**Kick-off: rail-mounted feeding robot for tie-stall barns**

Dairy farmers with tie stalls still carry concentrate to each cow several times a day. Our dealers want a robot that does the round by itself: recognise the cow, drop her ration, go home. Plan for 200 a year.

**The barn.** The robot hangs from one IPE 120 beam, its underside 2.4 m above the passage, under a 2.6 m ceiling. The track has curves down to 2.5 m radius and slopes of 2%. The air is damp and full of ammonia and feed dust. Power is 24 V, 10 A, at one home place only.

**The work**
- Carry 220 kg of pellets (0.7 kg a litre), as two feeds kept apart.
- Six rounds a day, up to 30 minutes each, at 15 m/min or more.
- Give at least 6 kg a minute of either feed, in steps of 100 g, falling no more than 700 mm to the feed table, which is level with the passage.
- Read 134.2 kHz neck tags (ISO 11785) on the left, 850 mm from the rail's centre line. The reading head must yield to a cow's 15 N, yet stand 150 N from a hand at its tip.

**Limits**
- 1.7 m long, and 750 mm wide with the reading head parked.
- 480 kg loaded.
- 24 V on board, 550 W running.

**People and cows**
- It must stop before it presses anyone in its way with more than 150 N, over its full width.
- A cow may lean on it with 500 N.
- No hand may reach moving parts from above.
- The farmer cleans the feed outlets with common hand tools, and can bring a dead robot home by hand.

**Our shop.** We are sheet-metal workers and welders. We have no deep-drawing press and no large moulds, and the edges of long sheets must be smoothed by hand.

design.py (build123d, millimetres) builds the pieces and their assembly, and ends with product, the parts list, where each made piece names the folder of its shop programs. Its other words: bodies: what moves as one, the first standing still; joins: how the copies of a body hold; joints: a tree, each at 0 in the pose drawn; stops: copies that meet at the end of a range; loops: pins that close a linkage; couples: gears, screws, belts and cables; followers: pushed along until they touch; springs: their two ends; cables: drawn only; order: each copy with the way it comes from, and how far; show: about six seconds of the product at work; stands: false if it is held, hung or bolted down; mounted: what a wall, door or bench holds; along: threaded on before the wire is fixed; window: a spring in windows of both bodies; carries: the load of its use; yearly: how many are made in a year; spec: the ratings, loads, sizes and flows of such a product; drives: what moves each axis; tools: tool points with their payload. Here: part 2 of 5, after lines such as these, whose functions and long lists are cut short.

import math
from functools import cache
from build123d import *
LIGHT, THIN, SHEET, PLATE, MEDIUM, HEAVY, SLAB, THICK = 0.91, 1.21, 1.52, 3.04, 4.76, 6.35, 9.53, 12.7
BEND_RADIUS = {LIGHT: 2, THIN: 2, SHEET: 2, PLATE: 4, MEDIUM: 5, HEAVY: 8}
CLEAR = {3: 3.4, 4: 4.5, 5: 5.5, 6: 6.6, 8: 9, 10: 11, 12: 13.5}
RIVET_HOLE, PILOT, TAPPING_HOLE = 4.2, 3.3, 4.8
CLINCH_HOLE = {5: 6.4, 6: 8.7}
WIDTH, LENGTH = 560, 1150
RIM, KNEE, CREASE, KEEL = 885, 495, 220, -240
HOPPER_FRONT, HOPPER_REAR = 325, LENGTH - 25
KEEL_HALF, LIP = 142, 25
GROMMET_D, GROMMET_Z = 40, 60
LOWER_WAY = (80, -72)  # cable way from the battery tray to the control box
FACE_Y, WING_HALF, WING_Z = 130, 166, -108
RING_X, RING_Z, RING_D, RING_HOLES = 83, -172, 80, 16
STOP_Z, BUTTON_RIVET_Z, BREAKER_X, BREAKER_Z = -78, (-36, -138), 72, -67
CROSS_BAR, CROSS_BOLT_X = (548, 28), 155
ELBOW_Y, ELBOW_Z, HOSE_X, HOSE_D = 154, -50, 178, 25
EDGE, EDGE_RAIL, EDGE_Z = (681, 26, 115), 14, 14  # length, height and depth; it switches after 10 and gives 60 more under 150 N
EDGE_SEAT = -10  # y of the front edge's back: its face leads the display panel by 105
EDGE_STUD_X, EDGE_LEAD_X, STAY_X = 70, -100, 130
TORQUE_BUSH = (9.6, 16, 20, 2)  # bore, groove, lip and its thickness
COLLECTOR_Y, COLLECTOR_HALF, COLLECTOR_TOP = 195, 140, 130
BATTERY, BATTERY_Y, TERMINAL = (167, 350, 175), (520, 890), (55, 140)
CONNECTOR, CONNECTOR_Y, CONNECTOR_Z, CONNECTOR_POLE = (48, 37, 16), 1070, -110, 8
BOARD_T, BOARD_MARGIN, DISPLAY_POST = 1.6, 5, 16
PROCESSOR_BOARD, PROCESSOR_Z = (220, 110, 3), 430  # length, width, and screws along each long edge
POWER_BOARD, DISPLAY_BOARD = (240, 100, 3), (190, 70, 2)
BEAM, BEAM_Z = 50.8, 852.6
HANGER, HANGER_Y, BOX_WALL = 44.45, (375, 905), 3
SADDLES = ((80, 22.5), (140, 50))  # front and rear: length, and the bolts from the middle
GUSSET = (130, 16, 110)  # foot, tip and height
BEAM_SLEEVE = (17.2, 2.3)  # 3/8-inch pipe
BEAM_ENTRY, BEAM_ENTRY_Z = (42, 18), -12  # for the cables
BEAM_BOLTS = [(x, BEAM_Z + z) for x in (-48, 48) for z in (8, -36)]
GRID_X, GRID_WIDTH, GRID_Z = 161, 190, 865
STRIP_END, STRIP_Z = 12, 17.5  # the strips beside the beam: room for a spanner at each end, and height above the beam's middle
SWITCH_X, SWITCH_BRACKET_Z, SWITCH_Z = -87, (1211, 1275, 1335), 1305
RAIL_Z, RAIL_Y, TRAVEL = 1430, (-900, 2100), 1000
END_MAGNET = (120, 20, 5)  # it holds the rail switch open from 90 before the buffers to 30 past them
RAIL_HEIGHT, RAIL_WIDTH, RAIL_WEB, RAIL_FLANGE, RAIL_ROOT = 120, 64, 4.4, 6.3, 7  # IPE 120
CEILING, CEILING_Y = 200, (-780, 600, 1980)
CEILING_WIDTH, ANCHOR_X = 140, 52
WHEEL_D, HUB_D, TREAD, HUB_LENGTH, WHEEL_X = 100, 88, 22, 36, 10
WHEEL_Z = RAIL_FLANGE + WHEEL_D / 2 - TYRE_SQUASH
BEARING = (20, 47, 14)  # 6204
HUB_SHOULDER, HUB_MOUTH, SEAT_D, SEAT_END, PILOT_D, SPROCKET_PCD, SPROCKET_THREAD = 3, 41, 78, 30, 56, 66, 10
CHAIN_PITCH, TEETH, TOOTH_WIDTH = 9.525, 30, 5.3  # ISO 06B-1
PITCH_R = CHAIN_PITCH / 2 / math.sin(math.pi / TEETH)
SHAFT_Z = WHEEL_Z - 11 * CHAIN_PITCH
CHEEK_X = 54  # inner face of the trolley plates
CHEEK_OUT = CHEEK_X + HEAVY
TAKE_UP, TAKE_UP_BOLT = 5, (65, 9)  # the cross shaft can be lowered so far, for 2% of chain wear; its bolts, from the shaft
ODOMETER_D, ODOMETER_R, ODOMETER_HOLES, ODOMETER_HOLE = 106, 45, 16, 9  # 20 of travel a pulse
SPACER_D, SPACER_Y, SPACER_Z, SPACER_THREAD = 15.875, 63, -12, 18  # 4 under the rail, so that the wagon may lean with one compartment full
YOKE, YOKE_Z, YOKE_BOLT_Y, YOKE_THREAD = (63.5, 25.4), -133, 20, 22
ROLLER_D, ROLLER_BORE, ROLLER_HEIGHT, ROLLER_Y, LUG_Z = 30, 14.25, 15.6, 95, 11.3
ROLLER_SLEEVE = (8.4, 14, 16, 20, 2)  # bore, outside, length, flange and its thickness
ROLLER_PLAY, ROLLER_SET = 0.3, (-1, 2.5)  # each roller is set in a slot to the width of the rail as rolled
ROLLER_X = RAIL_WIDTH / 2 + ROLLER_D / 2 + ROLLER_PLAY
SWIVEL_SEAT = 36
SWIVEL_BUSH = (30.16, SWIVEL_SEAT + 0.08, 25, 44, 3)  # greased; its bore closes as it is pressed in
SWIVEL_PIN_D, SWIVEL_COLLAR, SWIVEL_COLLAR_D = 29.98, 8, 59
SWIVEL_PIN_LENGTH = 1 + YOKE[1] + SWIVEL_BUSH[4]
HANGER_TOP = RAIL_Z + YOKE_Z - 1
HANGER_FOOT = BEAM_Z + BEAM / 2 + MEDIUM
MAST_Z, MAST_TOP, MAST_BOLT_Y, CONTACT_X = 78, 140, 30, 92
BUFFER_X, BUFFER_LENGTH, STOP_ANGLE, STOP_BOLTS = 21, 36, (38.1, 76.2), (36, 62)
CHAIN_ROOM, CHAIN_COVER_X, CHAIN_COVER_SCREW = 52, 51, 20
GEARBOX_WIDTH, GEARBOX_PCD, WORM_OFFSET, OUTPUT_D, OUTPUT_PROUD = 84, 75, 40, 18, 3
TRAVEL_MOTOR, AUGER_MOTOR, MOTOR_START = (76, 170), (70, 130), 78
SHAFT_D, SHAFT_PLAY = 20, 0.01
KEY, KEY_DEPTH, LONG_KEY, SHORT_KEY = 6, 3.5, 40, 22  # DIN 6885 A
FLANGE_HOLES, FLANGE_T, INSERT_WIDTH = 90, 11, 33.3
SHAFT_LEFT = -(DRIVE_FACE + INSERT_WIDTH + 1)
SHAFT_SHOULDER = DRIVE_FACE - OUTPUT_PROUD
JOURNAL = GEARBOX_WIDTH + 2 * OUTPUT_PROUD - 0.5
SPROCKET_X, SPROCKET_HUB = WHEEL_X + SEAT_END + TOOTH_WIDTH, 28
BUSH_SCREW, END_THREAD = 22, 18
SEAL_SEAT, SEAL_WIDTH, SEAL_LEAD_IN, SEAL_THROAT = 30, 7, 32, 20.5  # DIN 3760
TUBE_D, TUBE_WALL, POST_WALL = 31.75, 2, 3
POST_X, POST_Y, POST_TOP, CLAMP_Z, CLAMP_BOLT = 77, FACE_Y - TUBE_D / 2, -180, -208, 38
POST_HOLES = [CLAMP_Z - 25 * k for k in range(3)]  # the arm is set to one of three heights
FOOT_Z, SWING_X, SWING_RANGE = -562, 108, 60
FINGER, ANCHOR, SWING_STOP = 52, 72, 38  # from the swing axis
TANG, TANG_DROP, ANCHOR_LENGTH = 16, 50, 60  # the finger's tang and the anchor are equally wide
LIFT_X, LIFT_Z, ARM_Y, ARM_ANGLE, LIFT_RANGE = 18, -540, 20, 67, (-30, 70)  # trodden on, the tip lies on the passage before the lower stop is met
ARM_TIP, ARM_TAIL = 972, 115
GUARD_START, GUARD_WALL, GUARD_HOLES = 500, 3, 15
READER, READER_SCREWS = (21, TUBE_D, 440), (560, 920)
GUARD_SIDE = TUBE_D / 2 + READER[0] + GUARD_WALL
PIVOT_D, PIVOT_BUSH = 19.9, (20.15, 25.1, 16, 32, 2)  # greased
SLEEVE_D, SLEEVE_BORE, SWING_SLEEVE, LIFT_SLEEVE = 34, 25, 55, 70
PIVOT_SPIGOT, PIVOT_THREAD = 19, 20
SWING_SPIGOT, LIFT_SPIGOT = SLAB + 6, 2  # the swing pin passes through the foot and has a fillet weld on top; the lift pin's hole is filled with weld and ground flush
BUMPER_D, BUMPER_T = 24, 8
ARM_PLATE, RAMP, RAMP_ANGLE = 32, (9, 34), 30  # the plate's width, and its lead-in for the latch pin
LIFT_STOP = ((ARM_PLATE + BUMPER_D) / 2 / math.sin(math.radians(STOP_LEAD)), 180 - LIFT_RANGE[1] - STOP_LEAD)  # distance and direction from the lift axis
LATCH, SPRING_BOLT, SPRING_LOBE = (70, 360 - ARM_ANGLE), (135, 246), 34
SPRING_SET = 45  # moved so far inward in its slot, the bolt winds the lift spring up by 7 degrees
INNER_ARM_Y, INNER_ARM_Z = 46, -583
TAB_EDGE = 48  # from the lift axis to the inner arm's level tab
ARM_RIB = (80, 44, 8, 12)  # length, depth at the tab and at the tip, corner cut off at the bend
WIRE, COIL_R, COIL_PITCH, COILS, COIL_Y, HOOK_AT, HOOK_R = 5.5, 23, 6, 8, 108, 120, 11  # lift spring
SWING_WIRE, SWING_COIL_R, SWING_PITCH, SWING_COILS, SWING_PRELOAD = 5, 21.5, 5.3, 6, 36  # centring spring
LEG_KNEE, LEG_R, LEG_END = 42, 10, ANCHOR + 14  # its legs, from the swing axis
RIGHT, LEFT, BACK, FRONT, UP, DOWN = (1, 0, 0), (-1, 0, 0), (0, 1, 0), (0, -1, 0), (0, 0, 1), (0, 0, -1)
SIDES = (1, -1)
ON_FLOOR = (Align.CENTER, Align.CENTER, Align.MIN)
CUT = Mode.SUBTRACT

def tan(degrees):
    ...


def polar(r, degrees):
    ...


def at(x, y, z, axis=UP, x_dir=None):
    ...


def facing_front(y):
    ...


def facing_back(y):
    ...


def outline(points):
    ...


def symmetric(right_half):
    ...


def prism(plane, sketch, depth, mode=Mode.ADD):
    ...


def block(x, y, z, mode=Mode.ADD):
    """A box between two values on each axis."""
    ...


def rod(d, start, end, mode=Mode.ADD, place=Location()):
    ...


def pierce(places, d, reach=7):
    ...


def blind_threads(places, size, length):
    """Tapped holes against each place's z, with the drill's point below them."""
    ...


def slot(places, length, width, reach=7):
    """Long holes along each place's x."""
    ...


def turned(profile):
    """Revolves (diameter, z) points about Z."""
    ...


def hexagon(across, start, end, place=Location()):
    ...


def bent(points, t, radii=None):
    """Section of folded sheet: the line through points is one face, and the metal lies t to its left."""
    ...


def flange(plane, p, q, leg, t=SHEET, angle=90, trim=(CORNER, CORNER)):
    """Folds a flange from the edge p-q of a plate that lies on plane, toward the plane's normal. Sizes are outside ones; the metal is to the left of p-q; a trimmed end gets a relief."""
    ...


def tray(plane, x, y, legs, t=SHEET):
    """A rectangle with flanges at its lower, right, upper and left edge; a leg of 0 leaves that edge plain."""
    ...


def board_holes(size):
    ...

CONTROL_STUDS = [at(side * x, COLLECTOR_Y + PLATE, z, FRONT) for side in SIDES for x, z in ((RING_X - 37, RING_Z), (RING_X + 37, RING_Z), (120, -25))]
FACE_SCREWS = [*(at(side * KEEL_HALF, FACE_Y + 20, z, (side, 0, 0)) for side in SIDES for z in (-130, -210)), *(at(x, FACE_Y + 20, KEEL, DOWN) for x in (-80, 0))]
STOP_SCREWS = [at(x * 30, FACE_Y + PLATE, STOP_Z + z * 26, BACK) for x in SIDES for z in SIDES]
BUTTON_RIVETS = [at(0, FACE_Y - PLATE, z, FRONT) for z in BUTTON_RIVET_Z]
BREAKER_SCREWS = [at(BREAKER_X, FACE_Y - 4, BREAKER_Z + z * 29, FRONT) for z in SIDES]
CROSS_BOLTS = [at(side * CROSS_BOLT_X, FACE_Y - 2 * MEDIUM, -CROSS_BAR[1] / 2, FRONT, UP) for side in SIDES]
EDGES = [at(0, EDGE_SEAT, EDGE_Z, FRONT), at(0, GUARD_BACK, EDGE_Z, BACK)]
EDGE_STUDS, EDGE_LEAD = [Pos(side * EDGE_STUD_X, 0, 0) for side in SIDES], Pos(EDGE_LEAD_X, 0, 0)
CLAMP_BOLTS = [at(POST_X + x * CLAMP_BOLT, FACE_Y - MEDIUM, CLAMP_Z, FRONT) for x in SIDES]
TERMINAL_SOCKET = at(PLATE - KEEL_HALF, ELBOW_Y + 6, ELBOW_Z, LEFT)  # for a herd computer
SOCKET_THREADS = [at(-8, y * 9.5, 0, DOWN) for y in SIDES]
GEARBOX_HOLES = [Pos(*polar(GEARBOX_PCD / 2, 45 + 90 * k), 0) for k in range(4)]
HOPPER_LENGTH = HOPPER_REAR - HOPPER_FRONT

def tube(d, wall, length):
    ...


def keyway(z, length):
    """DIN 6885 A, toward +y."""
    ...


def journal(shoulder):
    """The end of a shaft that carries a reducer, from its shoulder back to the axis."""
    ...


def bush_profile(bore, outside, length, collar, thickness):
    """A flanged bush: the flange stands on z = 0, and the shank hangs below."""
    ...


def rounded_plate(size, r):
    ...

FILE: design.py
# ---------------------------------------------------------------- control box

@cache
def make_control_face():
    plane = facing_back(FACE_Y)
    ring = [(side * RING_X + x, RING_Z + z) for side in SIDES for x, z in (polar(RING_D / 2, 360 * k / RING_HOLES) for k in range(RING_HOLES))]
    with BuildPart() as face:
        prism(plane, symmetric([(KEEL_HALF, KEEL), (KEEL_HALF, WING_Z), (WING_HALF, WING_Z), (WING_HALF, 0)]), PLATE)  # face and wings are one plate, without a seam
        flange(plane, (-KEEL_HALF, KEEL), (KEEL_HALF, KEEL), 30, PLATE, trim=(9, 9))
        flange(plane, (KEEL_HALF, KEEL), (KEEL_HALF, WING_Z - 2), 30, PLATE, trim=(9, 4))
        flange(plane, (-KEEL_HALF, WING_Z - 2), (-KEEL_HALF, KEEL), 30, PLATE, trim=(4, 9))
        pierce([at(x, FACE_Y, z, FRONT) for x, z in ring if x < 0 or z > CLAMP_Z + 18], 5)  # the ring's lowest holes would lie under the post's clamp and are left out
        pierce([at(0, FACE_Y, STOP_Z, FRONT)], 22.3)  # IEC 60947-5-1 mounting hole
        pierce(STOP_SCREWS, CLEAR[4])
        pierce(BUTTON_RIVETS, RIVET_HOLE)
        block((BREAKER_X - 12, BREAKER_X + 12), (FACE_Y, FACE_Y + PLATE), (BREAKER_Z - 22, BREAKER_Z + 22), CUT)
        pierce(BREAKER_SCREWS, 3, 8)
        pierce(CROSS_BOLTS, CLEAR[8], 14)
        pierce([*CLAMP_BOLTS, at(POST_X, FACE_Y, CLAMP_Z, FRONT)], CLEAR[8], 9)
        pierce(FACE_SCREWS, TAPPING_HOLE, 4)
        pierce([at(EDGE_LEAD_X, FACE_Y, -CROSS_BAR[1] / 2, FRONT)], LEAD_HOLE)
    return face.part


NUT_PLATE_THREADS = [Pos(k * CLAMP_BOLT, 0, SLAB) for k in (-1, 0, 1)]


@cache
def make_nut_plate():
    """Behind the control face; it takes the three bolts of the arm's post"""
    with BuildPart() as plate:
        with BuildSketch():
            RectangleRounded(2 * CLAMP_BOLT + 28, 32, 5)
        extrude(amount=SLAB)
        pierce(NUT_PLATE_THREADS, 8, 2 * SLAB)
    return plate.part


@cache
def make_control_box():
    x, deep = KEEL_HALF - PLATE, COLLECTOR_Y - FACE_Y - PLATE
    with BuildPart() as box:
        tray(facing_front(COLLECTOR_Y), (-x, x), (KEEL + PLATE, 0), (deep - BEND_RADIUS[PLATE], deep, 0, deep))
        block((-x, x), (FACE_Y, FACE_Y + PLATE + BEND_RADIUS[PLATE]), (KEEL, WING_Z - 4), CUT)
        pierce(CONTROL_STUDS, CLEAR[6])
        pierce(FACE_SCREWS, PILOT)
        pierce([at(x, ELBOW_Y, ELBOW_Z, RIGHT)], 25.4)  # M25 conduit entry
        pierce([TERMINAL_SOCKET], 16.2)
        pierce([at(LOWER_WAY[0], COLLECTOR_Y, LOWER_WAY[1], FRONT)], GROMMET_D)
    return box.part


@cache
def make_button_guard():
    home = at(0, FACE_Y, STOP_Z, FRONT, RIGHT).inverse()
    with BuildPart() as guard:
        tray(Plane.XY, (-52, 52), (-38, 38), (0, 60, 0, 60), PLATE)
        with BuildSketch():
            with Locations((0, sum(BUTTON_RIVET_Z) / 2 - STOP_Z)):
                RectangleRounded(20, BUTTON_RIVET_Z[0] - BUTTON_RIVET_Z[1] + 14, 5)
        extrude(amount=PLATE)
        pierce([Location()], 22.3)
        pierce([home * p for p in STOP_SCREWS], CLEAR[4])
        pierce([home * p for p in BUTTON_RIVETS], RIVET_HOLE)
    return guard.part


@cache
def make_cross_bar():
    with BuildPart() as bar:
        with BuildSketch():
            RectangleRounded(*CROSS_BAR, 3)
            with GridLocations(2 * CROSS_BOLT_X, 0, 2, 1):
                Circle(CLEAR[8] / 2, mode=CUT)
            with GridLocations(460, 0, 2, 1):
                SlotOverall(70, CLEAR[8], mode=CUT)
            with Locations((EDGE_LEAD_X, 0)):
                Circle(LEAD_HOLE / 2, mode=CUT)
        extrude(amount=MEDIUM)
    return bar.part


@cache
def make_edge_bow():
    """Reaches from the cross bar past the parked arm, and holds the front safety edge ahead of the cabinet"""
    foot, root, high = CROSS_BOLT_X + 14, FACE_Y - MEDIUM, CROSS_BAR[1]
    hat = [(foot, root), (STAY_X - MEDIUM, root), (STAY_X - MEDIUM, EDGE_SEAT + MEDIUM)]
    middle = [(FACE_Y, -high / 2), (root - 25, -high / 2), (EDGE_SEAT + 25, EDGE_Z), (EDGE_SEAT - 1, EDGE_Z)]
    side_view = outline([(y, z - high / 2) for y, z in middle] + [(y, z + high / 2) for y, z in reversed(middle)])
    with BuildPart() as bow:
        prism(Plane.XY.offset(-2 * high), bent([*hat, *((-x, y) for x, y in reversed(hat))], MEDIUM), 4 * high)
        prism(Plane((-WIDTH / 2, 0, 0), BACK, RIGHT), side_view, WIDTH, Mode.INTERSECT)
        pierce(CROSS_BOLTS, CLEAR[8])
        pierce([EDGES[0] * p for p in EDGE_STUDS], CLEAR[6])
        pierce([EDGES[0] * EDGE_LEAD], 8)
    return bow.part


# ---------------------------------------------------------------- beam and hangers

def square_tube(side, length):
    with BuildSketch() as section:
        RectangleRounded(side, side, 2 * BOX_WALL)
        RectangleRounded(side - 2 * BOX_WALL, side - 2 * BOX_WALL, BOX_WALL, mode=CUT)
    extrude(section.sketch, length)


BEAM_LENGTH = HOPPER_LENGTH - 2 * HEAVY
BEAM_START = HOPPER_FRONT + HEAVY
BEAM_HOLES = [y - BEAM_START + side * bolt for y, (_, bolt) in zip(HANGER_Y, SADDLES) for side in SIDES]
BEAM_SLEEVE_HOLE, WELD_GROOVE = 17.5, 21.5
BEAM_MOUTHS = [at(side * BEAM / 2, 0, z, (side, 0, 0)) for z in BEAM_HOLES for side in SIDES]
BEAM_WAY, BEAM_WAY_D = 100, 35  # the cables leave this far behind each hanger
BEAM_WAYS = [y - BEAM_START + BEAM_WAY for y in HANGER_Y]


@cache
def make_beam():
    with BuildPart() as beam:
        square_tube(BEAM, BEAM_LENGTH)
        with Locations(*BEAM_MOUTHS):
            CounterSinkHole(BEAM_SLEEVE_HOLE / 2, WELD_GROOVE / 2, 2 * BOX_WALL, 90)
        pierce([at(0, BEAM / 2, z, BACK) for z in BEAM_WAYS], BEAM_WAY_D)
    return beam.part


@cache
def make_beam_sleeve():
    """Keeps a hanger's bolt from crushing the beam; it is welded in the countersinks and ground flush"""
    return tube(*BEAM_SLEEVE, BEAM)


@cache
def make_beam_strip():
    """Keeps hands out between beam and grid; it is cut out round the saddles, and feed falls through its openings"""
    inner, outer = BEAM / 2, GRID_X - GRID_WIDTH / 2 - 2
    with BuildPart() as strip:
        block((inner, outer), (STRIP_END, BEAM_LENGTH - STRIP_END), (-PLATE / 2, PLATE / 2))
        for y, (length, _) in zip(HANGER_Y, SADDLES):
            middle = y - BEAM_START
            block((0, inner + MEDIUM + 2), (middle - length / 2 - 4, middle + length / 2 + 4), (-PLATE, PLATE), CUT)
        slot([at(48, 130 + 46 * k, 0, UP, BACK) for k in range(14)], 36, 20)
    return strip.part


@cache
def make_beam_end():
    with BuildPart() as plate:
        with BuildSketch():
            with Locations((0, -11)):
                RectangleRounded(124, 80, 6)
            with Locations(*((x, z - BEAM_Z) for x, z in BEAM_BOLTS)):
                Circle(CLEAR[8] / 2, mode=CUT)
            with Locations((0, BEAM_ENTRY_Z)):
                SlotOverall(*BEAM_ENTRY, mode=CUT)
        extrude(amount=HEAVY)
    return plate.part


def saddle(length, bolt):
    """Straddles the beam"""
    x, top = BEAM / 2 + 0.25, BEAM / 2
    with BuildPart() as piece:
        prism(facing_front(length / 2), bent([(-x, -20), (-x, top), (x, top), (x, -20)], MEDIUM), length)
        pierce([at(0, y * bolt, 0, RIGHT) for y in SIDES], CLEAR[12], BEAM)
        pierce([Pos(0, 0, top)], 12)  # drain
    return piece.part


@cache
def make_saddle():
    return saddle(*SADDLES[0])


@cache
def make_rear_saddle():
    return saddle(*SADDLES[1])


@cache
def make_gusset():
    """Two flank the rear hanger; they bring the drive's 210 N m into the saddle at 11 MPa"""
    foot, tip, height = GUSSET
    with BuildPart() as gusset:
        prism(Plane.XY, symmetric([(foot / 2, 0), (foot / 2, 8), (tip / 2, height)]), PLATE)
    return gusset.part


HANGER_LENGTH = HANGER_TOP - SWIVEL_COLLAR - HANGER_FOOT


@cache
def make_hanger_tube():
    with BuildPart() as hanger:
        square_tube(HANGER, HANGER_LENGTH)
    return hanger.part


def threaded_end(d, size, shoulder, length):
    """From a shoulder of diameter d: the thread and its lead-in, back to the axis."""
    lead = size / 10
    return [(d, shoulder - 0.5), (d - 1, shoulder), (size, shoulder), (size, shoulder + length - lead), (size - 2 * lead, shoulder + length), (0, shoulder + length)]


SWIVEL_PROFILE = [(0, -SWIVEL_COLLAR - 6), (35.5, -SWIVEL_COLLAR - 6), (37.5, -SWIVEL_COLLAR - 5), (37.5, -SWIVEL_COLLAR), (SWIVEL_COLLAR_D, -SWIVEL_COLLAR), (SWIVEL_COLLAR_D, -1), (SWIVEL_COLLAR_D - 2, 0), (SWIVEL_PIN_D, 0),
                  *threaded_end(SWIVEL_PIN_D, 16, SWIVEL_PIN_LENGTH, 24)]


@cache
def make_swivel_pin():
    with BuildPart() as pin:
        turned(SWIVEL_PROFILE)
    return pin.part


@cache
def make_switch_bracket():
    """Holds the rail switch out to the left of the front hanger."""
    low, step, top = (z - SWITCH_Z for z in SWITCH_BRACKET_Z)
    back = HANGER / 2 + PLATE
    with BuildPart() as bracket:
        prism(Plane.XY.offset(low), bent([(HANGER / 2 - 7, back), (SWITCH_X, back), (SWITCH_X, -18)], PLATE), top - low)
        block((SWITCH_X - 1, HANGER), (back - PLATE - BEND_RADIUS[PLATE] - 2, back), (step, top), CUT)
        pierce([at(SWITCH_X, 0, z * 20, LEFT) for z in SIDES], 3)
    return bracket.part


# ---------------------------------------------------------------- trolleys

def on_cheek(y, z):
    return at(CHEEK_OUT, y, z, RIGHT, DOWN)


YOKE_BOLTS = [on_cheek(y * YOKE_BOLT_Y, YOKE_Z + YOKE[1] / 2) for y in SIDES]
YOKE_THREADS = [at(x * CHEEK_X, y * YOKE_BOLT_Y, YOKE[1] / 2, (x, 0, 0)) for x in SIDES for y in SIDES]
YOKE_SIDE_THREADS = [at(x * CHAIN_COVER_SCREW, y * YOKE[0] / 2, YOKE[1] / 2, (0, y, 0)) for y in SIDES for x in SIDES]
SPACER_THREADS = [at(0, 0, z * CHEEK_X, (0, 0, z)) for z in SIDES]
SPACER_BOLTS = [on_cheek(y * SPACER_Y, SPACER_Z) for y in SIDES]
MAST_BOLTS = [on_cheek(y * MAST_BOLT_Y, MAST_Z) for y in SIDES]
TAKE_UP_BOLTS = [on_cheek(y * TAKE_UP_BOLT[0], SHAFT_Z + TAKE_UP_BOLT[1]) for y in SIDES]
ODOMETER = on_cheek(-ODOMETER_R, WHEEL_Z)
CHEEK_HALF = 75


@cache
def make_trolley_plate():
    """One plate serves all four places, with a window for the cross shaft and holes for the take-up plate, the mast and the odometer."""
    with BuildPart() as plate:
        with BuildSketch(Plane((CHEEK_X, 0, 0), BACK, RIGHT)) as shape:
            add(symmetric([(40, YOKE_Z - 3), (CHEEK_HALF, -65), (CHEEK_HALF, 30), (42, 92)]))
            fillet(shape.vertices(), 8)
            with Locations((0, SHAFT_Z - TAKE_UP / 2)):
                RectangleRounded(66, 66 + TAKE_UP, 6, mode=CUT)
                RectangleRounded(FLANGE_HOLES + 18, 18 + TAKE_UP, 8, mode=CUT)
        extrude(amount=HEAVY, dir=RIGHT)
        pierce([on_cheek(0, WHEEL_Z)], BEARING[0])
        pierce([ODOMETER], 8.4)
        pierce(YOKE_BOLTS, CLEAR[10])
        pierce(SPACER_BOLTS, CLEAR[8])
        pierce(TAKE_UP_BOLTS, 8)
        pierce(MAST_BOLTS, 6)
    return plate.part


FLANGE_STUDS = [Pos(0, y * FLANGE_HOLES / 2, HEAVY) for y in SIDES]


@cache
def make_take_up_plate():
    """About the cross shaft, x downward. One carries the reducer and one the flange bearing; slid down on their slots, they tension the chains"""
    y, up = TAKE_UP_BOLT
    side = [(42, 40), (8, CHEEK_HALF), (-25, CHEEK_HALF), (-25, 52), (-42, 40)]
    with BuildPart() as plate:
        with BuildSketch() as shape:
            Polygon(*side, *((a, -b) for a, b in reversed(side)), align=None)
            fillet(shape.vertices(), 5)
            Circle(17, mode=CUT)
        extrude(amount=HEAVY)
        pierce(GEARBOX_HOLES, CLEAR[6])
        pierce(FLANGE_STUDS, 10)
        slot([Pos(-up - TAKE_UP / 2, way * y, 0) for way in SIDES], TAKE_UP + CLEAR[8], CLEAR[8])
    return plate.part


@cache
def make_odometer_ring():
    """On an idle wheel, which doesn't slip"""
    with BuildPart() as ring:
        with BuildSketch():
            Circle(ODOMETER_D / 2)
            Circle(PILOT_D / 2 + 0.15, mode=CUT)
            with PolarLocations(ODOMETER_R, ODOMETER_HOLES, 180 / ODOMETER_HOLES):
                Circle(ODOMETER_HOLE / 2, mode=CUT)
            with PolarLocations(SPROCKET_PCD / 2, 4):
                Circle(CLEAR[5] / 2, mode=CUT)
        extrude(amount=PLATE)
    return ring.part


@cache
def make_lug():
    """Carries a guide roller, and reaches over the rail's flange in case a wheel fails."""
    y = ROLLER_Y
    corners = [(14, y - 14), (40, 57), (CHEEK_X, 57), (CHEEK_X, CHEEK_HALF), (CHEEK_OUT, CHEEK_HALF), (CHEEK_OUT, y + 8), (CHEEK_OUT - 6, y + 14), (14, y + 14)]
    with BuildPart() as lug:
        prism(Plane.XY.offset(-HEAVY / 2), outline(corners), HEAVY)
        slot([Pos(ROLLER_X + sum(ROLLER_SET) / 2, y, 0)], ROLLER_SET[1] - ROLLER_SET[0] + ROLLER_SLEEVE[0], ROLLER_SLEEVE[0])
    return lug.part


@cache
def make_yoke():
    with BuildPart() as yoke:
        Box(2 * CHEEK_X, *YOKE, align=ON_FLOOR)
        pierce([Location()], SWIVEL_SEAT, 2 * YOKE[1])
        blind_threads(YOKE_THREADS, 10, YOKE_THREAD)
        blind_threads(YOKE_SIDE_THREADS, 5, 10)
    return yoke.part


@cache
def make_spacer():
    with BuildPart() as spacer:
        rod(SPACER_D, -CHEEK_X, CHEEK_X)
        blind_threads(SPACER_THREADS, 8, SPACER_THREAD)
    return spacer.part


@cache
def make_swivel_bush():
    with BuildPart() as bush:
        turned(bush_profile(*SWIVEL_BUSH))
    return bush.part


CLIP_Z, CLIP_GROOVE, HUB_BORE = HUB_SHOULDER + 2 * BEARING[2], (49.5, 1.85), BEARING[1] - 0.02  # DIN 472 groove
HUB_OUTSIDE = [(HUB_D, 0), (HUB_D, TREAD), (SEAT_D, TREAD), (SEAT_D, SEAT_END), (PILOT_D - 0.05, SEAT_END), (PILOT_D - 0.05, HUB_LENGTH - 0.5), (PILOT_D - 1.05, HUB_LENGTH)]
SPROCKET_SCREWS = [Pos(*polar(SPROCKET_PCD / 2, 90 * k), SEAT_END) for k in range(4)]


@cache
def make_wheel_hub():
    """Its rim is knurled to key the tyre"""
    groove, width = CLIP_GROOVE
    bore = [(HUB_BORE + 1, HUB_LENGTH), (HUB_BORE, HUB_LENGTH - 0.5), (HUB_BORE, CLIP_Z + width), (groove, CLIP_Z + width), (groove, CLIP_Z), (HUB_BORE, CLIP_Z), (HUB_BORE, HUB_SHOULDER), (HUB_MOUTH, HUB_SHOULDER), (HUB_MOUTH, 0)]
    with BuildPart() as hub:
        turned(HUB_OUTSIDE + bore)
        blind_threads(SPROCKET_SCREWS, 5, SPROCKET_THREAD)
    return hub.part


@cache
def make_tyre():
    with BuildPart() as tyre:
        turned([(HUB_D, 0), (WHEEL_D - 2.4, 0), (WHEEL_D - 0.4, 1), (WHEEL_D, TREAD / 2), (WHEEL_D - 0.4, TREAD - 1), (WHEEL_D - 2.4, TREAD), (HUB_D, TREAD)])
    return tyre.part


AXLE_HEAD, AXLE_FLATS, AXLE_FLAT_HEIGHT = (27, 5), 22, 3.5
AXLE_SHANK = CHEEK_OUT - WHEEL_X - HUB_SHOULDER - 0.5
AXLE_PROFILE = [(0, -AXLE_HEAD[1]), (AXLE_HEAD[0], -AXLE_HEAD[1]), (AXLE_HEAD[0], 0), (BEARING[0], 0), *threaded_end(BEARING[0], 16, AXLE_SHANK, 26)]
COLLAR_BORE, COLLAR_LENGTH = 20.2, CHEEK_X - WHEEL_X - CLIP_Z


@cache
def make_axle():
    with BuildPart() as axle:
        turned(AXLE_PROFILE)
        for side in SIDES:
            block((side * AXLE_FLATS / 2, side * AXLE_HEAD[0]), (-15, 15), (-AXLE_HEAD[1], AXLE_FLAT_HEIGHT - AXLE_HEAD[1]), CUT)
    return axle.part


@cache
def make_axle_collar():
    return tube(AXLE_HEAD[0], (AXLE_HEAD[0] - COLLAR_BORE) / 2, COLLAR_LENGTH)


@cache
def make_guide_roller():
    with BuildPart() as roller:
        turned([(ROLLER_BORE, 0), (ROLLER_D - 2, 0), (ROLLER_D, 1), (ROLLER_D, ROLLER_HEIGHT - 1), (ROLLER_D - 2, ROLLER_HEIGHT), (ROLLER_BORE, ROLLER_HEIGHT)])
    return roller.part


@cache
def make_roller_sleeve():
    """The roller turns on it, and the bolt clamps it to the lug"""
    with BuildPart() as sleeve:
        turned(bush_profile(*ROLLER_SLEEVE))
    return sleeve.part


SHAFT_PROFILE = [(0, SHAFT_LEFT), (SHAFT_D - SHAFT_PLAY - 2, SHAFT_LEFT), (SHAFT_D - SHAFT_PLAY, SHAFT_LEFT + 1), *journal(SHAFT_SHOULDER)]
SHAFT_KEYS = [(side * (SPROCKET_X - SPROCKET_HUB / 2), SHORT_KEY, SHAFT_D) for side in SIDES] + [(SHAFT_SHOULDER + JOURNAL / 2, LONG_KEY, OUTPUT_D)]


@cache
def make_cross_shaft():
    with BuildPart() as shaft:
        turned(SHAFT_PROFILE)
        blind_threads([Pos(0, 0, SHAFT_SHOULDER + JOURNAL)], 6, END_THREAD)
        for z, length, seat in SHAFT_KEYS:
            extrude(Pos(0, seat / 2 - KEY_DEPTH, 0) * keyway(z, length), KEY, mode=CUT)
    return shaft.part


@cache
def make_chain_guard():
    """A hoop over the chain, above the rail's flange, welded to a plate of the drive trolley"""
    r, width, span = CHAIN_ROOM, 19, WHEEL_Z - RAIL_FLANGE - 1
    with BuildPart() as guard:
        with BuildSketch(Plane((CHEEK_X - width, 0, WHEEL_Z), BACK, RIGHT)):
            Circle(r + SHEET)
            Rectangle(2 * (r + SHEET), span, align=(Align.CENTER, Align.MAX))
            Circle(r, mode=CUT)
            Rectangle(2 * r, 2 * r, align=(Align.CENTER, Align.MAX), mode=CUT)
        extrude(amount=width, dir=RIGHT)
    return guard.part


CHAIN_COVER_SCREWS = [Pos(0, 0, YOKE_Z) * place * Pos(0, 0, SHEET) for place in YOKE_SIDE_THREADS]


@cache
def make_chain_cover():
    """Closes the drive trolley below the rail; with it off, the chains' connecting links are at hand"""
    side, top = YOKE[0] / 2, YOKE_Z + YOKE[1]
    line = [(CHAIN_ROOM, RAIL_FLANGE), (CHAIN_ROOM, top + CHAIN_ROOM - side), (side, top), (side, YOKE_Z + 3)]
    with BuildPart() as cover:
        prism(Plane((-CHAIN_COVER_X, 0, 0), BACK, RIGHT), bent(line, SHEET), 2 * CHAIN_COVER_X)
        block((-RAIL_WIDTH / 2 - 4, RAIL_WIDTH / 2 + 4), (side, CHAIN_ROOM + 2), (-4, RAIL_FLANGE), CUT)
        pierce(CHAIN_COVER_SCREWS[:2], CLEAR[5])
    return cover.part


CONTACT_SCREWS = [at(CONTACT_X, y * 28, MAST_TOP - PLATE, DOWN) for y in SIDES]

@cache
def make_contact_mast():
    with BuildPart() as mast:
        prism(facing_front(42), bent([(CHEEK_OUT + PLATE, MAST_Z - 12), (CHEEK_OUT + PLATE, MAST_TOP - PLATE), (CONTACT_X + 16, MAST_TOP - PLATE)], PLATE), 84)
        pierce([on_cheek(0, WHEEL_Z)], 40)  # clears the axle nut
        pierce(MAST_BOLTS, CLEAR[6])
        pierce(CONTACT_SCREWS, CLEAR[5])
    return mast.part


# ---------------------------------------------------------------- fittings of the rail

@cache
def make_ceiling_bracket():
    """Two stand back to back at each hanging point. A cow's 500 N at the chute twists the rail with 690 N m and pulls the outer anchors with 3.4 kN."""
    x, neck = CEILING_WIDTH / 2, RAIL_WIDTH / 2 - 4
    with BuildPart() as bracket:
        prism(Plane((-x, 0, 0), BACK, RIGHT), bent([(60, CEILING), (10, CEILING), (10, RAIL_HEIGHT)], HEAVY), CEILING_WIDTH)
        for side in SIDES:
            prism(facing_front(20), outline([(side * neck, RAIL_HEIGHT), (side * x, RAIL_HEIGHT), (side * x, CEILING - 18), (side * neck, RAIL_HEIGHT + 20)]), 20, CUT)
        pierce([Pos(side * ANCHOR_X, 42, CEILING) for side in SIDES], CLEAR[12])  # for M12 anchors
    return bracket.part


END_STOP_HEIGHT = 44
BUFFER_SEAT = at(BUFFER_X - RAIL_WEB / 2, 0, 0, FRONT)


@cache
def make_end_stop():
    w, h = STOP_ANGLE
    with BuildPart() as stop:
        prism(Plane.XY.offset(-END_STOP_HEIGHT / 2), outline([(0, 0), (w, 0), (w, MEDIUM), (MEDIUM, MEDIUM), (MEDIUM, h), (0, h)]), END_STOP_HEIGHT)
        pierce([at(0, y, 0, RIGHT) for y in STOP_BOLTS], CLEAR[10])
        pierce([BUFFER_SEAT], CLEAR[8])
    return stop.part


FLAG_X = -118


@cache
def make_rail_flag():
    """Hangs a magnet where the rail switch passes: north pole out at home, south pole out at the ends."""
    pad, z = END_MAGNET[0] / 2, SWITCH_Z - RAIL_Z
    with BuildPart() as flag:
        prism(facing_front(pad), bent([(FLAG_X, z - 12), (FLAG_X, RAIL_HEIGHT), (20, RAIL_HEIGHT)], PLATE), 2 * pad)
        for side in SIDES:
            block((FLAG_X - PLATE, 20), (side * 15, side * pad), (z + 12, RAIL_HEIGHT + PLATE), CUT)
    return flag.part


BRUSH_HEIGHT, BRUSH_STROKE, BRUSH_PRESS, CHARGE_PLATE_T = 36, 10, 5, 16  # with one compartment full, the collector rises 3 or sinks 2, and shifts 4.5 sideways
BRUSH_PITCH = 22
STATION_TOP = MAST_TOP + BRUSH_HEIGHT - BRUSH_PRESS + CHARGE_PLATE_T
STATION_SCREWS = [at(CONTACT_X, y * 28, STATION_TOP + PLATE) for y in SIDES]


@cache
def make_station_bracket():
    with BuildPart() as bracket:
        prism(facing_front(42), bent([(-24, RAIL_HEIGHT), (24, RAIL_HEIGHT), (24, STATION_TOP), (CONTACT_X + 20, STATION_TOP)], PLATE), 84)
        pierce(STATION_SCREWS, CLEAR[5])
    return bracket.part


# ---------------------------------------------------------------- reader arm

POST_LENGTH = POST_TOP - FOOT_Z
POST_BOLT_HOLE = 8.2
CLAMP_HOLES = [*(Pos(side * CLAMP_BOLT, 0, 0) for side in SIDES), Pos(0, 0, TUBE_D)]


@cache
def make_post():
    with BuildPart() as post:
        add(tube(TUBE_D, POST_WALL, POST_LENGTH))
        pierce([at(0, 0, z - FOOT_Z, FRONT) for z in POST_HOLES], POST_BOLT_HOLE, TUBE_D)
    return post.part


@cache
def make_post_clamp():
    """Holds the post against the face; the middle bolt passes through the post, so that it can neither turn nor slip."""
    x, foot = TUBE_D / 2 + 0.4, CLAMP_BOLT + 14
    with BuildPart() as clamp:
        prism(facing_front(22), bent([(-foot, 0), (-x, 0), (-x, TUBE_D), (x, TUBE_D), (x, 0), (foot, 0)], MEDIUM), 44)
        pierce(CLAMP_HOLES, CLEAR[8])
    return clamp.part


@cache
def make_foot():
    """About the swing axis; its tail carries the swing stop and the centring spring's anchor."""
    post = POST_X - SWING_X
    with BuildPart() as foot:
        with BuildSketch():
            with Locations((post / 2, 0)):
                SlotCenterToCenter(-post, 48)
            with Locations((0, ANCHOR / 2)):
                SlotCenterToCenter(ANCHOR, 32, rotation=90)
            Circle(PIVOT_SPIGOT / 2 + 0.1, mode=CUT)
            with Locations((post, 0)):
                Circle(6, mode=CUT)  # drains the post
            with Locations((0, SWING_STOP), (0, ANCHOR)):
                Circle(CLEAR[10] / 2, mode=CUT)
        extrude(amount=SLAB)
    return foot.part


def pivot_span(sleeve):
    return sleeve + 2 * PIVOT_BUSH[4] + 0.3


def pivot_profile(sleeve, length):
    d = PIVOT_SPIGOT
    return [(0, -length), (d - 1, -length), (d, 0.5 - length), (d, 0), (PIVOT_D, 0), *threaded_end(PIVOT_D, 12, pivot_span(sleeve), PIVOT_THREAD)]


@cache
def make_swing_pin():
    with BuildPart() as pin:
        turned(pivot_profile(SWING_SLEEVE, SWING_SPIGOT))
    return pin.part


@cache
def make_lift_pin():
    with BuildPart() as pin:
        turned(pivot_profile(LIFT_SLEEVE, LIFT_SPIGOT))
    return pin.part


@cache
def make_swing_sleeve():
    return tube(SLEEVE_D, (SLEEVE_D - SLEEVE_BORE) / 2, SWING_SLEEVE)


@cache
def make_lift_sleeve():
    return tube(SLEEVE_D, (SLEEVE_D - SLEEVE_BORE) / 2, LIFT_SLEEVE)


@cache
def make_pivot_bush():
    with BuildPart() as bush:
        turned(bush_profile(*PIVOT_BUSH))
    return bush.part


@cache
def make_inner_arm():
    """About the lift axis: an upright cheek with lobes for the stop, the latch and the spring's bolt, and a level tab for the swing sleeve."""
    swing, tab_z = Vector(SWING_X - LIFT_X, POST_Y - INNER_ARM_Y), INNER_ARM_Z - LIFT_Z
    left, right = TAB_EDGE, swing.X + 22
    shoulder = 90 - SWING_RANGE - math.degrees(math.asin(BUMPER_D / 2 / SWING_STOP))
    with BuildPart() as arm:
        with BuildSketch(facing_front(HEAVY)):
            Circle(27)
            for (r, way), width in ((LIFT_STOP, 28), (LATCH, 32), (SPRING_BOLT, SPRING_LOBE)):
                with Locations(polar(r / 2, way)):
                    SlotCenterToCenter(r, width, rotation=way)
            Polygon((0, tab_z + 17), (left - 6, tab_z + 17), (left - 6, tab_z), (right, tab_z), (right, -8), (0, 8), align=None)
            Circle(SLEEVE_D / 2 + 0.15, mode=CUT)
            with Locations(polar(*LIFT_STOP)):
                Circle(CLEAR[10] / 2, mode=CUT)
            with Locations(polar(SPRING_BOLT[0] - SPRING_SET / 2, SPRING_BOLT[1])):
                SlotCenterToCenter(SPRING_SET, 10.4, rotation=SPRING_BOLT[1], mode=CUT)
            with Locations(polar(*LATCH)):
                Circle(8, mode=CUT)
        extrude(amount=HEAVY)
        flange(facing_back(0), (-right, tab_z), (6 - left, tab_z), 30, HEAVY, trim=(0, 6))
        with BuildSketch(Plane.XY.offset(tab_z)):
            x, y = polar(SWING_STOP + 4, shoulder)
            Polygon((left, 29), (right, 29), swing + Vector(x, -12), swing + Vector(x, y), swing, swing + Vector(-x, y), (left, swing.Y - 12), align=None)
            with Locations(swing):
                Circle(SWING_STOP - BUMPER_D / 2 - 1)
                Circle(SLEEVE_D / 2 + 0.15, mode=CUT)
        extrude(amount=HEAVY)
    return arm.part


@cache
def make_arm_rib():
    """Carries the inner arm's tab on under the lift sleeve; fillet-welded to the cheek's back and butt-welded to the tab, from both sides"""
    length, root, tip, corner = ARM_RIB
    with BuildPart() as rib:
        prism(Plane.XY, outline([(-length, 0), (-corner, 0), (0, corner), (0, root), (-length, tip)]), HEAVY)
    return rib.part


@cache
def make_finger():
    """Lies under the inner arm; its tang hangs between the centring spring's legs"""
    plane = Plane((0, 0, 0), LEFT, DOWN)
    end = FINGER + MEDIUM
    with BuildPart() as finger:
        with BuildSketch(plane):
            Circle(SLEEVE_D / 2 + 7)
            Rectangle(TANG, end, align=(Align.CENTER, Align.MIN))
            Circle(SLEEVE_D / 2 + 0.15, mode=CUT)
        extrude(amount=MEDIUM)
        flange(plane, (TANG / 2, end), (-TANG / 2, end), TANG_DROP, MEDIUM, trim=(0, 0))
    return finger.part


@cache
def make_bumper():
    """Stretched by a tenth over the head of a stop screw."""
    return tube(BUMPER_D, 4.75, BUMPER_T)


LEAD_EXIT, LEAD_HOLE = GUARD_START - 25, 14


@cache
def make_arm_tube():
    with BuildPart() as arm:
        rod(TUBE_D, -ARM_TAIL, ARM_TIP)
        rod(TUBE_D - 2 * TUBE_WALL, -ARM_TAIL, ARM_TIP, CUT)
        pierce([at(TUBE_D / 2, 0, LEAD_EXIT, RIGHT)], LEAD_HOLE)
        pierce([at(0, 0, z, RIGHT) for z in READER_SCREWS], CLEAR[5], TUBE_D)
    return arm.part


@cache
def make_arm_plate():
    """Lies behind the tube; it carries the lift pin, meets the stop and takes the latch pin, which rides up its ramp and clicks in."""
    edge = ARM_PLATE / 2
    with BuildPart() as plate:
        with BuildSketch():
            RectangleRounded(ARM_PLATE, 2 * LATCH[0] + ARM_PLATE, 5)
            Circle(PIVOT_SPIGOT / 2 + 0.1, mode=CUT)
            with Locations((0, -LATCH[0])):
                SlotOverall(9.6, 8.4, rotation=90, mode=CUT)
        extrude(amount=HEAVY)
        prism(facing_front(RAMP[1] - LATCH[0] - edge), outline([(edge - RAMP[0], HEAVY), (edge, HEAVY - RAMP[0] * tan(RAMP_ANGLE)), (edge, HEAVY)]), RAMP[1], CUT)
    return plate.part


@cache
def make_reader_guard():
    """Plastic, so that the reader's field passes; it wraps the reader's front, outside and back."""
    r, x = TUBE_D / 2, GUARD_SIDE - GUARD_WALL
    with BuildPart() as guard:
        prism(Plane.XY.offset(GUARD_START), bent([(-r, -r), (-r, r), (x, r), (x, -r), (-4, -r)], GUARD_WALL, [GUARD_WALL] * 3), ARM_TIP - GUARD_START)
        pierce([at(17, r, ARM_TIP - 26 - 30 * k, BACK) for k in range(GUARD_HOLES)], 19)
        pierce([at(0, 0, z, RIGHT) for z in READER_SCREWS], CLEAR[5], GUARD_SIDE)
    return guard.part


def lift_spring_path():
    """Seen in x and z: the fixed leg's length, the angle where the coil starts and how far it winds, and the other leg's length from the coil to the hook's corner."""
    r, way = SPRING_BOLT
    start = way + math.degrees(math.acos((COIL_R + 5 + WIRE / 2) / r))
    hook = Vector(polar(HOOK_AT, 180 - ARM_ANGLE)) + Vector(polar(TUBE_D / 2 + WIRE / 2, 270 - ARM_ANGLE))
    end = math.degrees(math.atan2(hook.Y, hook.X) - math.acos(COIL_R / hook.length))
    return r + 10, start, 360 * COILS + (end - start) % 360, math.sqrt(hook.length ** 2 - COIL_R ** 2)


HOOK_LENGTH, PRELOAD = 48, 26  # degrees by which the legs are wound up


@cache
def make_lift_spring():
    """Wound about z; it balances the arm's 11 N m a few degrees above level."""
    tail, start, wound, leg = lift_spring_path()
    top = COIL_PITCH * wound / 360
    enter, leave = (Vector(polar(1, angle + 90)) for angle in (start, start + wound))
    with BuildPart() as spring:
        with BuildLine() as path:
            coil = Spline([(*polar(COIL_R, start + wound * k / 200), top * k / 200) for k in range(201)], tangents=(enter, leave), tangent_scalars=(1, 1))
            Line(coil @ 0 - enter * tail, coil @ 0)
            corner = coil @ 1 + leave * leg
            FilletPolyline(coil @ 1, corner, corner + Vector(0, 0, HOOK_LENGTH + HOOK_R), radius=HOOK_R)
        with BuildSketch(Plane(coil @ 0 - enter * tail, z_dir=enter)):
            Circle(WIRE / 2)
        sweep(path=path.line)
    return spring.part


def centring_spring_path():
    """The angle at which each leg crosses the y axis, how far the coil winds, and each leg's length from the coil to its knee."""
    knee = Vector((TANG + SWING_WIRE) / 2, LEG_KNEE)
    lean = math.degrees(math.asin(SWING_COIL_R / knee.length) + math.atan2(knee.X, knee.Y))
    return lean, 360 * SWING_COILS + 180 + 2 * lean, math.sqrt(knee.length ** 2 - SWING_COIL_R ** 2)


SWING_COIL_TOP = SWING_PITCH * centring_spring_path()[1] / 360
LEG_TIPS = [Vector(side * (TANG + SWING_WIRE) / 2, LEG_END, z) for side, z in zip(SIDES, (0, SWING_COIL_TOP))]


@cache
def make_centring_spring():
    """Its crossed legs grip the finger's tang and the anchor together. Either way off centre it gives 4.2 N m at once, three times the pivot's friction, and 11 N m at the stop"""
    lean, wound, _ = centring_spring_path()
    start = 180 - lean
    enter, leave = (Vector(polar(1, angle + 90)) for angle in (start, start + wound))
    with BuildPart() as spring:
        with BuildLine() as path:
            coil = Spline([(*polar(SWING_COIL_R, start + wound * k / 200), SWING_COIL_TOP * k / 200) for k in range(201)], tangents=(enter, leave), tangent_scalars=(1, 1))
            for end, tip in enumerate(LEG_TIPS):
                FilletPolyline(coil @ end, (tip.X, LEG_KNEE, tip.Z), tip, radius=LEG_R)
        with BuildSketch(Plane(LEG_TIPS[0], z_dir=FRONT)):
            Circle(SWING_WIRE / 2)
        sweep(path=path.line)
    return spring.part


# ---------------------------------------------------------------- boards

def bare_board(size):
    with BuildPart() as board:
        Box(*size[:2], BOARD_T, align=ON_FLOOR)
        pierce(board_holes(size), 3.2)
    return board.part


@cache
def make_processor_board():
    return bare_board(PROCESSOR_BOARD)


@cache
def make_power_board():
    return bare_board(POWER_BOARD)


@cache
def make_display_board():
    return bare_board(DISPLAY_BOARD)


# ---------------------------------------------------------------- standard parts

HEXAGON = {5: (8, 3.5, 4.7, 6.2), 6: (10, 4, 5.2, 7), 8: (13, 5.3, 6.8, 9.2), 10: (16, 6.4, 8.4, 11.4), 12: (18, 7.5, 10.8, 14.4), 16: (24, 10, 14.8, 19.6)}  # across flats, head, nut, lock nut
ROUND_HEAD = {("ISO7380", 4): (7.6, 2.2), ("ISO7380", 5): (9.5, 2.75), ("ISO7380", 6): (10.5, 3.3), ("ISO7045", 3): (5.6, 2.4), ("ISO7045", 4): (8, 3.1), ("TAPPING", 4.2): (8, 3.5)}
CLINCH_BODY = {5: (8.7, 2), 6: (11, 4)}


@cache
def make_standard(name):
    """A screw, nut, rivet, stud, magnet or pressed-in fastener, by its catalogue name."""
    kind, sizes = name.split()
    d, length = [*map(float, sizes.lstrip("M").split("x")), 0][:2]
    with BuildPart() as piece:
        if kind in ("ISO4017", "ISO4762", "ISO4026", "RIVET") or (kind, d) in ROUND_HEAD:
            rod(d, -length, 0)
        if kind == "ISO4017":
            hexagon(HEXAGON[d][0], 0, HEXAGON[d][1])
        elif kind == "ISO4762":
            rod(1.5 * d + 1, 0, d)
            hexagon_socket(0.8 * d, d)
        elif (kind, d) in ROUND_HEAD:
            across, high = ROUND_HEAD[kind, d]
            turned([(0, 0), (across, 0), (across, 0.25 * high), (0.8 * across, 0.7 * high), (0.45 * across, high), (0, high)])
        elif kind == "RIVET":
            for z, way in ((0, 1), (-length, -1)):
                turned([(0, z), (1.75 * d, z), (1.3 * d, z + way * 0.4 * d), (0, z + way * 0.6 * d)])
        elif kind in ("ISO7040", "ISO4032"):
            across, _, nut, locked = HEXAGON[d]
            hexagon(across, 0, nut)
            if kind == "ISO7040":
                rod(0.87 * across, nut, locked)
            rod(d, 0, locked, CUT)
        elif kind == "CLINCH":
            turned([(d, -0.9), (CLINCH_HOLE[d], -0.9), (CLINCH_HOLE[d], 0), (CLINCH_BODY[d][0], 0), CLINCH_BODY[d], (d, CLINCH_BODY[d][1])])
        elif kind in ("STUD", "MAGNET"):
            rod(d, 0, length)
    return piece.part


def hexagon_socket(across, top):
    with BuildSketch(Plane.XY.offset(top)) as socket:
        RegularPolygon(across / 2, 6, major_radius=False)
    extrude(socket.sketch, -0.6 * across, mode=CUT)


@cache
def make_ring(outside, bore, height):
    """A washer, or one ring of a ball bearing."""
    return tube(outside, (outside - bore) / 2, height)


@cache
def make_thin_nut(across, bore, height):
    with BuildPart() as nut:
        hexagon(across, 0, height)
        rod(bore, 0, height, CUT)
    return nut.part


@cache
def make_key(length):
    with BuildPart() as key:
        extrude(keyway(0, length), KEY)
    return key.part


@cache
def make_circlip():
    with BuildPart() as clip:
        rod(CLIP_GROOVE[0], 0, 1.75)
        rod(41.5, 0, 1.75, CUT, Pos(0.8, 0, 0))
        block((0, 30), (-4, 4), (0, 1.75), CUT)
    return clip.part


@cache
def make_bearing_stud():
    with BuildPart() as stud:
        turned([(0, -2.3), (15.7, -2.3), (15.7, 0), (10.08, 0), (10.08, 4), (10, 4), (10, 35), (0, 35)])
    return stud.part


@cache
def make_shaft_seal():
    """The lip points to -z, toward the feed."""
    d, lip = SEAL_SEAT + 0.3, SHAFT_D - 0.8
    with BuildPart() as seal:
        turned([(d - 1, 0), (d, 0.5), (d, SEAL_WIDTH), (21, SEAL_WIDTH), (21, 4), (lip, 2), (21, 0.5), (24, 0.5), (24, 5), (27, 5), (27, 0)])
    return seal.part


@cache
def make_grommet(grip, d=GROMMET_D):
    bore, lip = d - 8, d + 3
    with BuildPart() as grommet:
        turned([(bore, 2.5), (lip - 2, 2.5), (lip, 0), (d, 0), (d, -grip), (lip, -grip), (lip - 2, -grip - 2.5), (bore, -grip - 2.5)])
    return grommet.part


@cache
def make_torque_bush():
    bore, groove, lip, t = TORQUE_BUSH
    with BuildPart() as bush:
        turned([(bore, t - 1), (bore + 2, t), (lip - 2, t), (lip, 0), (groove, 0), (groove, -PLATE), (lip, -PLATE), (lip - 2, -PLATE - t), (bore, -PLATE - t)])
    return bush.part


@cache
def make_oblong_grommet():
    length, width = BEAM_ENTRY
    grip = SHEET + HEAVY
    with BuildPart() as grommet:
        for more, start, end, mode in ((0, -grip, 0, Mode.ADD), (2, 0, 2, Mode.ADD), (2, -grip - 2, -grip, Mode.ADD), (-3, -grip - 2, 2, CUT)):
            with BuildSketch(Plane.XY.offset(start)):
                SlotOverall(length + more, width + more)
            extrude(amount=end - start, mode=mode)
    return grommet.part


@cache
def make_lead_bush(length):
    bore, shank = LEAD_HOLE - 2, LEAD_HOLE + 0.4
    with BuildPart() as bush:
        turned([(bore, -length), (shank, -length), (shank, 0), (LEAD_HOLE + 4, 0), (LEAD_HOLE + 4, 1.5), (bore, 1.5)])
    return bush.part


@cache
def make_cable_tie(width, length, r):
    with BuildPart() as tie:
        with BuildSketch():
            RectangleRounded(length + 2.4, width + 2.4, r + 1.2)
            with Locations((length / 2 + 3, 0)):
                Rectangle(6, 6)
            RectangleRounded(length, width, r, mode=CUT)
        extrude(amount=4.8)
    return tie.part


# ---------------------------------------------------------------- bought units

RAIL_STOP_Y = (HANGER_Y[0] - TRAVEL - WHEEL_D / 2 - BUFFER_LENGTH, HANGER_Y[1] + TRAVEL + WHEEL_D / 2 + BUFFER_LENGTH)
RAIL_BOLTS = [at(RAIL_WEB / 2 + MEDIUM, end + way * y, WHEEL_Z, RIGHT) for end, way in zip(RAIL_STOP_Y, (-1, 1)) for y in STOP_BOLTS]


@cache
def make_rail():
    x, web, top = RAIL_WIDTH / 2, RAIL_WEB / 2, RAIL_HEIGHT
    with BuildPart() as rail:
        with BuildSketch(facing_front(RAIL_Y[1])) as section:
            add(symmetric([(x, 0), (x, RAIL_FLANGE), (web, RAIL_FLANGE), (web, top - RAIL_FLANGE), (x, top - RAIL_FLANGE), (x, top)]))
            fillet(section.vertices().filter_by(lambda v: abs(v.X) < web + 0.1), RAIL_ROOT)
        extrude(amount=RAIL_Y[1] - RAIL_Y[0], dir=FRONT)
        pierce(RAIL_BOLTS, CLEAR[10], 12)
    return rail.part


@cache
def make_buffer():
    with BuildPart() as buffer:
        with BuildSketch(Plane.XZ):
            with BuildLine():
                Polyline((0, BUFFER_LENGTH), (0, -20), (4, -20), (4, 0), (15, 0), (15, 2))
                Bezier((15, 2), (8, BUFFER_LENGTH), (0, BUFFER_LENGTH))
            make_face()
        revolve(axis=Axis.Z)
    return buffer.part


def sprocket_teeth():
    with BuildSketch() as wheel:
        Circle(PITCH_R + 1.8)
        with PolarLocations(PITCH_R, TEETH, 90):
            Circle(3.25, mode=CUT)
            Polygon((-1, -3.05), (3, -4.1), (3, 4.1), (-1, 3.05), align=None, mode=CUT)
    extrude(wheel.sketch, TOOTH_WIDTH)


@cache
def make_wheel_sprocket():
    with BuildPart() as sprocket:
        sprocket_teeth()
        rod(PILOT_D, 0, TOOTH_WIDTH, CUT)
        pierce([Pos(0, 0, -SEAT_END) * p for p in SPROCKET_SCREWS], CLEAR[5])
    return sprocket.part


def keyed_bore(d, start, end):
    rod(d, start, end, CUT)
    block((-KEY / 2 - 0.015, KEY / 2 + 0.015), (0, d / 2 + 2.8), (start, end), CUT)


HUB_SET_SCREW = at(0, 22.5, TOOTH_WIDTH - SPROCKET_HUB / 2, BACK)


@cache
def make_shaft_sprocket():
    with BuildPart() as sprocket:
        sprocket_teeth()
        rod(45, TOOTH_WIDTH - SPROCKET_HUB, 0)
        keyed_bore(SHAFT_D, TOOTH_WIDTH - SPROCKET_HUB, TOOTH_WIDTH)
        rod(6, -12, 1, CUT, HUB_SET_SCREW)
    return sprocket.part


@cache
def make_chain():
    """52 links; the lower sprocket's axis is z, and the wheel's lies toward -x."""
    span = WHEEL_Z - SHAFT_Z
    rollers = [(x - span * (x < -0.01), y) for x, y in (polar(PITCH_R, 90 + 360 * k / TEETH) for k in range(TEETH))]
    rollers += [(-CHAIN_PITCH * k, side * PITCH_R) for side in SIDES for k in range(1, 12)]
    with BuildPart() as chain:
        with BuildSketch(Plane.XY.offset(2.86), Plane.XY.offset(-6.3)):
            with Locations((-span / 2, 0)):
                SlotCenterToCenter(span, 2 * PITCH_R + 8.2)
                SlotCenterToCenter(span, 2 * PITCH_R - 8.2, mode=CUT)
        extrude(amount=3.44)
        with Locations(*rollers):
            Cylinder(3.175, 13.2)
    return chain.part


def motor_lead(motor, side):
    return at(WORM_OFFSET + side * motor[0] / 2, MOTOR_START + motor[1] - 18, GEARBOX_WIDTH / 2, (side, 0, 0))


@cache
def make_gearmotor(motor, lead_side):
    """Worm reducer and permanent-magnet motor; the output's axis is z, and the motor points along y."""
    d, length = motor
    worm = at(WORM_OFFSET, 0, GEARBOX_WIDTH / 2, BACK)
    with BuildPart() as case:
        with BuildSketch(Plane.XY.offset(8)):
            with Locations((10.75, 0)):
                RectangleRounded(121.5, 100, 14)
        extrude(amount=GEARBOX_WIDTH - 16)
        rod(87, 0, GEARBOX_WIDTH)
        rod(52, -54, MOTOR_START, place=worm)
        if motor == TRAVEL_MOTOR:
            rod(24, -76, -54, place=worm)  # cap over the worm's hexagon, by which a dead wagon is wound along
        rod(d, MOTOR_START - 8, MOTOR_START + length, place=worm)
        rod(d - 14, MOTOR_START + length, MOTOR_START + length + 5, place=worm)
        rod(16, -3, 8, place=motor_lead(motor, lead_side))
        rod(30.1, 0, GEARBOX_WIDTH, CUT)
        pierce([p * Pos(0, 0, z) for p in GEARBOX_HOLES for z in (0, GEARBOX_WIDTH)], 6, 12)
    return case.part


@cache
def make_gearmotor_output():
    with BuildPart() as output:
        rod(30, -OUTPUT_PROUD, GEARBOX_WIDTH + OUTPUT_PROUD)
        keyed_bore(OUTPUT_D, -OUTPUT_PROUD, GEARBOX_WIDTH + OUTPUT_PROUD)
    return output.part


@cache
def make_bearing_housing():
    with BuildPart() as housing:
        with BuildSketch():
            Polygon((27, 13), (11, 50), (-11, 50), (-27, 13), (-27, -13), (-11, -50), (11, -50), (27, -13), align=None)
            with GridLocations(0, FLANGE_HOLES, 1, 2):
                Circle(11.5)
                Circle(6, mode=CUT)
        extrude(amount=FLANGE_T)
        rod(60, 0, 25.5)
        rod(29.7, 0, 25.5, CUT)
    return housing.part


INSERT_SET_SCREW = at(SHAFT_D / 2 + 6, 0, 29.5, RIGHT)


@cache
def make_bearing_insert():
    with BuildPart() as ring:
        rod(29.6, 2.3, INSERT_WIDTH)
        rod(SHAFT_D, 2.3, INSERT_WIDTH, CUT)
        rod(6, -8, 0, CUT, INSERT_SET_SCREW)
    return ring.part


@cache
def make_pulse_sensor():
    with BuildPart() as sensor:
        block((23.5, 58), (-7, 7), (0, 11))
        rod(6.4, 0, 11, CUT, Pos(GEARBOX_PCD / 2, 0, 0))
    return sensor.part


@cache
def make_level_sensor():
    with BuildPart() as sensor:
        rod(18, -14, 40)
        hexagon(24, 0, 4)
    return sensor.part


@cache
def make_odometer_sensor():
    with BuildPart() as sensor:
        rod(8, -16, 16)
        hexagon(13, 0, 4)
    return sensor.part


@cache
def make_end_magnet():
    return rounded_plate(END_MAGNET, 1)


@cache
def make_rail_switch():
    with BuildPart() as switch:
        Box(24, 56, 12, align=ON_FLOOR)
        pierce([Pos(0, y * 20, 6) for y in SIDES], CLEAR[3])
    return switch.part


@cache
def make_current_collector():
    with BuildPart() as collector:
        Box(BRUSH_PITCH + 16, 76, 24, align=ON_FLOOR)
        block((-16.6, 16.6), (-20.1, 20.1), (14 - BRUSH_STROKE, 20), CUT)
        with GridLocations(BRUSH_PITCH, 0, 2, 1), Locations((0, 0, 20)):
            Box(9.2, 36.2, 4, align=ON_FLOOR, mode=CUT)
        pierce([Pos(0, y * 28, 0) for y in SIDES], 5, 10)
    return collector.part


@cache
def make_collector_brush():
    with BuildPart() as brushes:
        block((-16.5, 16.5), (-20, 20), (14, 20))
        with GridLocations(BRUSH_PITCH, 0, 2, 1), Locations((0, 0, 20)):
            Box(9, 36, BRUSH_HEIGHT - 20, align=ON_FLOOR)
    return brushes.part


@cache
def make_charge_plate():
    with BuildPart() as plate:
        prism(Plane((-24, 0, 0), BACK, RIGHT), symmetric([(35, -CHARGE_PLATE_T), (66, -6), (66, 0)]), 48)
        pierce([Pos(0, y * 28, 0) for y in SIDES], 5, 10)
    return plate.part


TERMINALS = [Pos(TERMINAL[0], y * TERMINAL[1], BATTERY[2] + 4) for y in SIDES]  # plus, minus


@cache
def make_battery():
    with BuildPart() as battery:
        with BuildSketch():
            RectangleRounded(*BATTERY[:2], 6)
        extrude(amount=BATTERY[2])
        chamfer(battery.edges().group_by(Axis.Z)[-1], 3)
        for terminal in TERMINALS:
            rod(16, -4, 0, place=terminal)
            rod(6, -14, 0, CUT, terminal)
    return battery.part


@cache
def make_terminal_fuse():
    with BuildPart() as fuse:
        Box(20, 20, 10, align=ON_FLOOR)
        rod(6.4, 0, 10, CUT)
    return fuse.part


CONNECTOR_NOSE = (12, 30, 10)


@cache
def make_battery_socket():
    length, _, height = CONNECTOR
    with BuildPart() as socket:
        Box(*CONNECTOR, align=ON_FLOOR)
        with Locations(((length - CONNECTOR_NOSE[0]) / 2, 0, height / 2)):
            Box(*CONNECTOR_NOSE, mode=CUT)
        pierce(SOCKET_THREADS, 4, 12)
    return socket.part


@cache
def make_battery_plug():
    """About its socket."""
    length, width, height = CONNECTOR
    with BuildPart() as plug:
        block((length / 2, length), (-width / 2, width / 2), (1, height - 1))
        with Locations(((length - CONNECTOR_NOSE[0]) / 2, 0, height / 2)):
            Box(*CONNECTOR_NOSE)
    return plug.part
